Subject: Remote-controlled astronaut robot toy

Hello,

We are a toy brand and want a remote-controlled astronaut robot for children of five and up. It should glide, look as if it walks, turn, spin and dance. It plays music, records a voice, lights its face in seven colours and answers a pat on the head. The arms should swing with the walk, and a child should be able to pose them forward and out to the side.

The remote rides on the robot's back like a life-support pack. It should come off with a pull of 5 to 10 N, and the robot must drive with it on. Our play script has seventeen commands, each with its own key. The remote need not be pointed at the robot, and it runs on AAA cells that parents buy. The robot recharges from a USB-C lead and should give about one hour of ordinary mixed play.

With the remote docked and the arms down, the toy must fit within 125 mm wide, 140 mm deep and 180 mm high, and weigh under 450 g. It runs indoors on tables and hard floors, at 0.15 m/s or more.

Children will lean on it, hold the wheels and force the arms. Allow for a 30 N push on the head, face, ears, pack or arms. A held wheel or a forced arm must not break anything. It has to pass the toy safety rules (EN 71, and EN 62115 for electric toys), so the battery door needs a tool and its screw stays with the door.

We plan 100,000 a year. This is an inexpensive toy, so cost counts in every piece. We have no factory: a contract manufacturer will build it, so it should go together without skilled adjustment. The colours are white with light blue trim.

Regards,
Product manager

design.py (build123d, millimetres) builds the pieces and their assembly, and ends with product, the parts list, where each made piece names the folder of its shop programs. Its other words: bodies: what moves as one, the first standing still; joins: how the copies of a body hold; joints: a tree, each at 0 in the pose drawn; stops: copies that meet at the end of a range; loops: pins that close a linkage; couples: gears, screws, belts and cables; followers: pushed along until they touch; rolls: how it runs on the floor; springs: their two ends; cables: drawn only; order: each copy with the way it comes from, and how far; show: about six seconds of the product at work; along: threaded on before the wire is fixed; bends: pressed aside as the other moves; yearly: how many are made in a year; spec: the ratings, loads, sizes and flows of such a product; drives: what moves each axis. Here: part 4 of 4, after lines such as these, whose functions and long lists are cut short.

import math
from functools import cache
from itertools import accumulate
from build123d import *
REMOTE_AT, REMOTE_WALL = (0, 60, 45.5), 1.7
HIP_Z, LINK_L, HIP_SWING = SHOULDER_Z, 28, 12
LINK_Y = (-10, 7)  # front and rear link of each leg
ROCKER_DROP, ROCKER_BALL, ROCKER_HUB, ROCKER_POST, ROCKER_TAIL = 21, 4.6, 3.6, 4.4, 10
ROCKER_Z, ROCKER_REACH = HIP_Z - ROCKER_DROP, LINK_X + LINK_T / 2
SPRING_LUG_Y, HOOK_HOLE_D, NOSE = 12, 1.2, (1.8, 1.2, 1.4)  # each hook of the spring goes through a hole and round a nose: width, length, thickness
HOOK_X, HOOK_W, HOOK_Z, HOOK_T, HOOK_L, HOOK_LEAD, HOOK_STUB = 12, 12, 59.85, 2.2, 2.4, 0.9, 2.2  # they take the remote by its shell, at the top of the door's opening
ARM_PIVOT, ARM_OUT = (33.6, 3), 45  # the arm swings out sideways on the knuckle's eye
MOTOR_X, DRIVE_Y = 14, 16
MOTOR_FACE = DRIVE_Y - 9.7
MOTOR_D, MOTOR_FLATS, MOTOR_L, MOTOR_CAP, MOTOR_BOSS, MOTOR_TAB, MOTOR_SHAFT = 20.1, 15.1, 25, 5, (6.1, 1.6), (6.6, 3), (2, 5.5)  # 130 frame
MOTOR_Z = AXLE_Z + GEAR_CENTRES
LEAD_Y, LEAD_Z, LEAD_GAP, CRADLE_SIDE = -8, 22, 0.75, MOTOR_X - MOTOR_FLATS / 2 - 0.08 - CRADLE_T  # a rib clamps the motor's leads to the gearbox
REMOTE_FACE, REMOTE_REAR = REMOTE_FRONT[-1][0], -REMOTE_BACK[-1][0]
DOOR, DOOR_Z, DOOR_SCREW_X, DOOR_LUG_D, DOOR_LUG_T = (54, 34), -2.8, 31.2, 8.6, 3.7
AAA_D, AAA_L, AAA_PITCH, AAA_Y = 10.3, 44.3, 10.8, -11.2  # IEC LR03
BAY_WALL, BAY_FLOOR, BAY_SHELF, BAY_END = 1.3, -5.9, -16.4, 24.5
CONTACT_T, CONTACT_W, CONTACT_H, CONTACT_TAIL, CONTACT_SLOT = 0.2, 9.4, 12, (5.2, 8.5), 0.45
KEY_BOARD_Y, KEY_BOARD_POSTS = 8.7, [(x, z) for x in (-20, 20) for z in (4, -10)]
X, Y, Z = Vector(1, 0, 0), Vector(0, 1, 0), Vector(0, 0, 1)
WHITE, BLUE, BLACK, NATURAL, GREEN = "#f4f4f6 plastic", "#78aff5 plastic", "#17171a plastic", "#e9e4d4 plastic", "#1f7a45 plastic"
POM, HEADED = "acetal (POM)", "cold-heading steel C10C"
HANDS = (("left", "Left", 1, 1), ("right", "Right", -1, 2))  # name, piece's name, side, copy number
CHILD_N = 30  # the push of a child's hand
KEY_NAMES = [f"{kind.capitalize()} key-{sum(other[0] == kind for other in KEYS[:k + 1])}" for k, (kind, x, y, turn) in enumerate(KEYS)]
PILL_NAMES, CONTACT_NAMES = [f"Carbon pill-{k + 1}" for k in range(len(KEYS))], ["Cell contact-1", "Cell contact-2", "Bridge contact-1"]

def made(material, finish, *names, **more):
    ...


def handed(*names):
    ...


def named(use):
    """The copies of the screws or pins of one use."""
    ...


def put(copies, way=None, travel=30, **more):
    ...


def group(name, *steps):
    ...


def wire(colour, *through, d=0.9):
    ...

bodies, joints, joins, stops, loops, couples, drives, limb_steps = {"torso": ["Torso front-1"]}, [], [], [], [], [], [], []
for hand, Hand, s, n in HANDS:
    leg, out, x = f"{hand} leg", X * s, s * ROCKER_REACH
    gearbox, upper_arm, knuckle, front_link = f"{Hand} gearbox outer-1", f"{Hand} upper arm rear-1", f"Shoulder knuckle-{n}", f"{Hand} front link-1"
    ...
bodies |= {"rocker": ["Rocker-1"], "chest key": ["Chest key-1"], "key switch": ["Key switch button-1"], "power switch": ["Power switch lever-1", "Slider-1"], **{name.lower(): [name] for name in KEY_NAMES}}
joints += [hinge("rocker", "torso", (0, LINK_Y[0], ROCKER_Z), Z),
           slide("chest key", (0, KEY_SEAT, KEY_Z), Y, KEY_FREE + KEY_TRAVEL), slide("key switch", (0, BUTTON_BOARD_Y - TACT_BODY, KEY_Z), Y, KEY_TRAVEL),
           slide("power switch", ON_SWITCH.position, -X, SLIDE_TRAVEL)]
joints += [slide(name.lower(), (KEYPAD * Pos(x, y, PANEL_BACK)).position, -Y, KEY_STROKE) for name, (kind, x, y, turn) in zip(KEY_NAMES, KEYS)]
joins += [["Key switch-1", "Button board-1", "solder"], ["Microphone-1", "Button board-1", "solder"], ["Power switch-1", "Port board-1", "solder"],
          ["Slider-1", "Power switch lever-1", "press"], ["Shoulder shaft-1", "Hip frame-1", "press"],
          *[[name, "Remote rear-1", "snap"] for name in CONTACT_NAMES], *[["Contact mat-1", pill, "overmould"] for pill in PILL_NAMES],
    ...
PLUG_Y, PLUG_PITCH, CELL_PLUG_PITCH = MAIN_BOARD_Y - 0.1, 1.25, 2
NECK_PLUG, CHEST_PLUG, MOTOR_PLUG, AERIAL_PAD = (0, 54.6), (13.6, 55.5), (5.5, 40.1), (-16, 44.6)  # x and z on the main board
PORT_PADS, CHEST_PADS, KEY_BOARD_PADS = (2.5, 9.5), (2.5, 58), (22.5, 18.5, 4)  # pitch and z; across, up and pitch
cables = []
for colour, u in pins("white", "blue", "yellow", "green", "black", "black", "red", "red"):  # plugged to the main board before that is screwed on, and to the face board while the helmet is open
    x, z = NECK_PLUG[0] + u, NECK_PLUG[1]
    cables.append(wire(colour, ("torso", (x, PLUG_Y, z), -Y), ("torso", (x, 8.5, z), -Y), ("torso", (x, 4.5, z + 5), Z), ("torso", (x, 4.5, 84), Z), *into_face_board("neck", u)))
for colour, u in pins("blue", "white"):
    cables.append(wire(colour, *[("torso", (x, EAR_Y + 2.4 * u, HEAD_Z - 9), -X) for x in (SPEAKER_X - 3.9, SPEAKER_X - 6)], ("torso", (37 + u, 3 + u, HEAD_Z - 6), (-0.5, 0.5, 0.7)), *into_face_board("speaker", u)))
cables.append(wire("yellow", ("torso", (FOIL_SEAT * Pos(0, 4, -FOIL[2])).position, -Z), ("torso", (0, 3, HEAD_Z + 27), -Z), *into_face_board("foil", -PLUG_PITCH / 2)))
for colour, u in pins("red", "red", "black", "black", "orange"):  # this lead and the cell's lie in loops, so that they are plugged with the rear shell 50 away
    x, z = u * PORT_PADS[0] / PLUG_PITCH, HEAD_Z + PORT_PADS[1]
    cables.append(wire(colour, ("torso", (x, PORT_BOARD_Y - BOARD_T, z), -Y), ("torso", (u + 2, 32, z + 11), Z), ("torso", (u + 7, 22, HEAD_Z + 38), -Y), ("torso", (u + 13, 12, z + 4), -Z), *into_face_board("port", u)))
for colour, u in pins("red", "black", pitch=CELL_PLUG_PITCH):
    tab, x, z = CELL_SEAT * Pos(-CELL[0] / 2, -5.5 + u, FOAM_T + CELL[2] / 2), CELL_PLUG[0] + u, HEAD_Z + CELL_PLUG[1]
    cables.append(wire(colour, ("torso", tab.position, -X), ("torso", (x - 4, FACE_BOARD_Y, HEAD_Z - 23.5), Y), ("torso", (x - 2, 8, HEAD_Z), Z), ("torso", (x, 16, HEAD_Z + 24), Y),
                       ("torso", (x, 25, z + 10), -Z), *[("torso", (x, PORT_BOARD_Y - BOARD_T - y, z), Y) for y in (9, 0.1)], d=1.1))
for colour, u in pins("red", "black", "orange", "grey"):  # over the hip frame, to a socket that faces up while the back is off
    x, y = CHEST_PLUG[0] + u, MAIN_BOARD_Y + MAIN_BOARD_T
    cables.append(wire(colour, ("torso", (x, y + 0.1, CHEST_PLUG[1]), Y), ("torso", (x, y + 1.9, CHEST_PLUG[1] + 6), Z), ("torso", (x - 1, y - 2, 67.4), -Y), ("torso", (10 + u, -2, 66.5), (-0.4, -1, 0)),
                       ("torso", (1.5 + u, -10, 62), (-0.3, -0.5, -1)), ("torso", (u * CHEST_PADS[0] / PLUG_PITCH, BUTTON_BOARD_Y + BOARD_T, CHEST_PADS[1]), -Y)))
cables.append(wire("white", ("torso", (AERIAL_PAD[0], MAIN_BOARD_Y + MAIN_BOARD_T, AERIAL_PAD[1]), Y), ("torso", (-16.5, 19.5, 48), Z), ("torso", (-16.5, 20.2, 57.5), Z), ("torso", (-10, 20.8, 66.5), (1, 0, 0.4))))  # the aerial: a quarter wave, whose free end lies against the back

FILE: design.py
for hand, Hand, s, n in HANDS:
    for t, colour in ((1, "red"), (-1, "black")):  # down between the two links
        leg, x, y, z, rear = f"{hand} leg", CRADLE_SIDE - 0.45, sum(LINK_Y) / 2 - 0.55 * t, LEAD_Z + 0.5 * t, MOTOR_FACE - MOTOR_L
        way = [((9.6, y, 30.4), (0, 0, -1)), ((7.9, y, 27.1), (-1, 0, -0.8)), ((5.2, y - 0.5, 25), (-0.6, -0.3, -1)), ((x, LEAD_Y + 2.5, z), (0, -1, 0)), ((x, LEAD_Y - 2, z), (0, -1, 0)),
               ((x + 0.2, -13.5 + 0.6 * t, 24.7 + 0.2 * t), (0.3, -1, 0.7)), ((6.7 + 0.3 * t, rear + 1.2, 25.6 + 0.4 * t), (0.5, -1, 0)), ((9.2, rear - 1.1, 24.9 + 0.6 * t), (1, -0.3, 0.3 * t - 0.4))]
        way.append(((MOTOR_X - 1, rear - 2, MOTOR_Z + t * MOTOR_TAB[0]), (1, 0, t - 1)))
        cables.append(wire(colour, ("torso", (s * MOTOR_PLUG[0] + t * PLUG_PITCH / 2, PLUG_Y, MOTOR_PLUG[1]), -Y), ("torso", (s * (7.4 + 0.6 * t), 3, 41.5), -Y),
                           *[(leg, (s * at[0], *at[1:]), (s * to[0], *to[1:])) for at, to in way]))
for t, colour in ((1, "red"), (-1, "black")):
    y, z = REMOTE_AT[1], REMOTE_AT[2] + DOOR_Z
    cables.append(wire(colour, ("torso", (CONTACT_T / 2 - BAY_END, y + BAY_FLOOR + CONTACT_TAIL[1], z + t * AAA_PITCH / 2), Y), ("torso", (t * 1.5 - 26.5, y + 4, z + 14), Z),
                       ("torso", (-KEY_BOARD_PADS[0], y + KEY_BOARD_Y, REMOTE_AT[2] + KEY_BOARD_PADS[1] + t * KEY_BOARD_PADS[2] / 2), Y)))

MOTOR_NAME, TACT_NAME, SLIDE_NAME = "brushed DC motor, 130 frame, 3.7 V, 13000 rpm, 1.9 A stall, knurled 2 mm shaft", "tactile switch 6 x 6 x 5, surface mount, 1.6 N", "slide switch SS12D00G3, SPDT, 0.5 A, 2 mm travel"
product = {
    "name": "Remote-controlled astronaut robot toy",
    "yearly": 100000,
    "pieces": {
        **made("ABS", WHITE, "Head front", "Head rear", "Reflector", "Speaker clamp", "Torso front", "Torso rear", "Hip frame", *handed("upper arm front", "upper arm rear", "leg outer", "leg inner"),
               "Remote front", "Remote rear", "Battery door", "Arrow key", "Function key", "Power key", "Left foot key", "Right foot key"),
        **made("ABS", BLUE, "Crown", "Slider", "Collar", "Chest key", "Dock", *handed("ear", "forearm front", "forearm rear", "shoe outer", "shoe inner"), "Key panel", "Cap", "Knob"),
        **made(POM, BLUE, "Shoulder knuckle", *handed("gearbox outer", "gearbox inner")),
        **made("PC", "#7fd3cb plastic", "Face lens"),
        **made("PET", BLACK, "Eye"),
        **made("PET", WHITE, "Diffuser", "Screw keeper"),
        **made(POM, NATURAL, *handed("front link"), "Rear link", "Rocker", "Arm lever", "Crown gear", "Third gear"),
        **made(POM, BLACK, "Drive wheel", "Idler wheel"),
        **made("PA6", NATURAL, "Motor pinion", "Second gear", "Output gear"),
        **made("TPE", "black rubber", "Tyre", "Microphone boot"),
        **made("TPE", BLUE, "Handle"),
        **made("silicone", "#c9ccd0 plastic", "Contact mat"),
        **made("foam", "black rubber", "Cell pad"),
        **made("copper", "copper", "Touch foil"),
        **made(HEADED, "nickel", "Pivot pin", "Idler pin", "Axle", "Gear pin", "Shoulder shaft"),
        **made("spring steel", "spring steel", "Centring spring", "Clutch spring"),
        **made("spring steel", "nickel", "Cell contact", "Bridge contact", flexible=True),
        **made("FR4", GREEN, "Main board", "Port board", "Button board", "Key board"),
        **made("FR4", WHITE, "Face board"),
        "Motor": {"bought": MOTOR_NAME, "finish": "zinc steel", "material": "steel", "grams": 16.6},
        "Motor shaft": {"bought": MOTOR_NAME, "finish": "steel", "material": "steel", "grams": 0.25},
        "Key switch": {"bought": TACT_NAME, "finish": BLACK, "material": "PA6", "grams": 0.25},
        "Key switch button": {"bought": TACT_NAME, "finish": BLACK, "material": "PA6", "grams": 0.03},
        "Power switch": {"bought": SLIDE_NAME, "finish": "nickel", "material": "steel", "grams": 0.24},
        "Power switch lever": {"bought": SLIDE_NAME, "finish": BLACK, "material": "PA6", "grams": 0.04},
        "Speaker": {"bought": "mylar cone speaker, 28 mm, 8 ohm, 0.5 W", "finish": "zinc steel", "material": "steel", "grams": 5.5},
        "Microphone": {"bought": "electret microphone capsule 6 x 2.7", "finish": "aluminium", "material": "aluminium", "grams": 0.26},
        "Lithium cell": {"bought": "lithium polymer pouch cell 902030, 3.7 V 500 mAh, 2 A continuous, with a protection circuit that has its own thermistor", "finish": "aluminium", "material": "aluminium", "grams": 10},
        "Carbon pill": {"bought": "conductive carbon-silicone keypad pill 2.5 x 0.5, under 100 ohm", "finish": "black rubber", "material": "silicone", "grams": 0.003},
        "AAA cell": {"bought": "CELL AAA", "material": "steel", "grams": 11.2},
        "Friction ring": {"bought": "ORING 4.5x1"},
        "Washer": {"bought": "ISO7089 M2.5"},
        "Short screw": {"bought": "TAPPING 2.3x6"},
        "Case screw": {"bought": "TAPPING 2.3x8"},
        "Long screw": {"bought": "TAPPING 2.3x12"},
    },
    "bodies": bodies,
    "joins": joins,
    "joints": joints,
    "stops": stops,
    "loops": loops,
    "couples": couples,
    "followers": [{"joint": "key switch", "between": ["Key switch button-1", "Chest key-1"], "toward": -1}],
    "drives": drives,
    "rolls": {"along": list(-Y), "wheels": [["left wheel", "Tyre-1"], ["right wheel", "Tyre-2"], ["left idler", "Tyre-3"], ["right idler", "Tyre-4"]]},
    "springs": [{"copy": "Centring spring-1", "from": ["rocker", [0, LINK_Y[0] + ROCKER_TAIL, ROCKER_Z]], "to": ["torso", [0, SPRING_LUG_Y, ROCKER_Z]]}],
    "bends": [["Contact mat-1", name] for name in KEY_NAMES],
    "cables": cables,
    "order": [
        *limb_steps,
        group("chassis", put("Hip frame-1"), put("Shoulder shaft-1", X, 60), put("Rocker-1", -Z), put("Washer-1", -Z), put(named("rocker"), -Z), put("Centring spring-1", -Z),
              put("@left leg", X, 45), put(named("left hip"), X), put("@right leg", -X, 45), put(named("right hip"), -X),
              put("Main board-1", Y), put(named("main board"), Y), put("@left arm", X), put("@right arm", -X)),
        group("button board", put("Button board-1"), put(["Key switch-1", "Key switch button-1"], -Y), put("Microphone-1", -Y), put("Microphone boot-1", -Y)),
        group("port board", put("Port board-1"), put(["Power switch-1", "Power switch lever-1"], Y), put("Slider-1", Y)),
        group("helmet back", put("Head rear-1"), put("@port board", -Y, 70), put(named("port board"), -Y, 70)),
        group("lens", put("Face lens-1"), put(["Eye-1", "Eye-2"], -Y)),
        group("left ear", put("Left ear-1"), put("Speaker-1", -X), put("Speaker clamp-1", -X), put(named("speaker"), -X)),
        group("cell", put("Lithium cell-1"), put(["Cell pad-1", "Cell pad-2"], Z), put("Cell pad-3", -Y)),
        group("face", put("Head front-1"), put("Touch foil-1", path=[[0, 0, -5], [0, 30, 0]]), put("@lens", Y, 60), put("Diffuser-1", Y, 60), put("Reflector-1", Y, 60), put(named("reflector"), Y, 60),
              put("@cell", Y, 50), put("Face board-1", Y), put(named("face board"), Y), put("@left ear", Y, 40), put("Right ear-1", Y, 40)),
        group("mat", put(PILL_NAMES), put("Contact mat-1", Y)),
        group("keypad", put("Key panel-1"), put(KEY_NAMES, -Y), put("@mat", -Y), put("Key board-1", -Y), put(named("key board"), -Y)),
        group("cell bay", put("Remote rear-1"), put(CONTACT_NAMES, -Y)),
        group("remote", put("Remote front-1"), put(["Knob-1", "Knob-2"], Y), put("@keypad", -Y), put(["Handle-1", "Handle-2", "Cap-1", "Cap-2"], -Y), put("@cell bay", -Y, 40), put(named("remote"), -Y),
              put(["AAA cell-1", "AAA cell-2"], -Y), put("Screw keeper-1", -Y),
              put("Battery door-1", path=[[2.6, -0.9, 0], [0, -20, 0]], turn={"at": [-DOOR[0] / 2, REMOTE_AT[1] + REMOTE_REAR, 0], "axis": list(Z), "angle": -12}), put(named("door"), -Y)),
        put("Torso front-1"), put("Collar-1", path=[[0, 3.6, 0], [0, 0, -2.5], [0, 40, 0]]), put("Chest key-1", Y, 40), put("@button board", Y, 40), put(named("button board"), Y, 40),
        put("@chassis", Y, 60), put("Torso rear-1", Y, 60), put(named("torso") + named("crotch"), Y, 50),
        put("Dock-1", Y), put(named("dock"), Y),
        put("@face", -Y, 70), put("@helmet back", Y, 60), put(named("head"), Y, 70), put("Crown-1", Z),
        put("@remote", path=[[0, 0, HOOK_L + 0.1], [0, 40, 0]]),
    ],
    "show": [{"light": True, "seconds": 0.4},
             {"move": {"left hip": -HIP_SWING, "roll": 12}, "seconds": 0.5}, {"move": {"left hip": HIP_SWING, "roll": 36}, "seconds": 0.7},
             {"move": {"left hip": -HIP_SWING, "roll": 60}, "seconds": 0.7}, {"move": {"left hip": HIP_SWING, "roll": 84}, "seconds": 0.7},
             {"move": {"left hip": 0, "left arm": -70, "right arm": -70}, "seconds": 1},
             {"move": {"roll": -30, "left arm out": ARM_OUT, "right arm out": ARM_OUT}, "seconds": 1.2},
             {"move": {"roll": 0, "left arm": 0, "right arm": 0, "left arm out": 0, "right arm out": 0}, "seconds": 0.9}],
    "spec": {"size": [113, 126, 162], "grams": 370, "volts": 3.7, "watts": 1.6, "run_hours": 1,
             "loads": [{"on": copy, "newtons": CHILD_N, "way": list(way)} for copy, way in (("Crown-1", -Z), ("Face lens-1", Y), ("Left ear-1", -X), ("Remote front-1", -Z), ("Left forearm front-1", X))]},
}
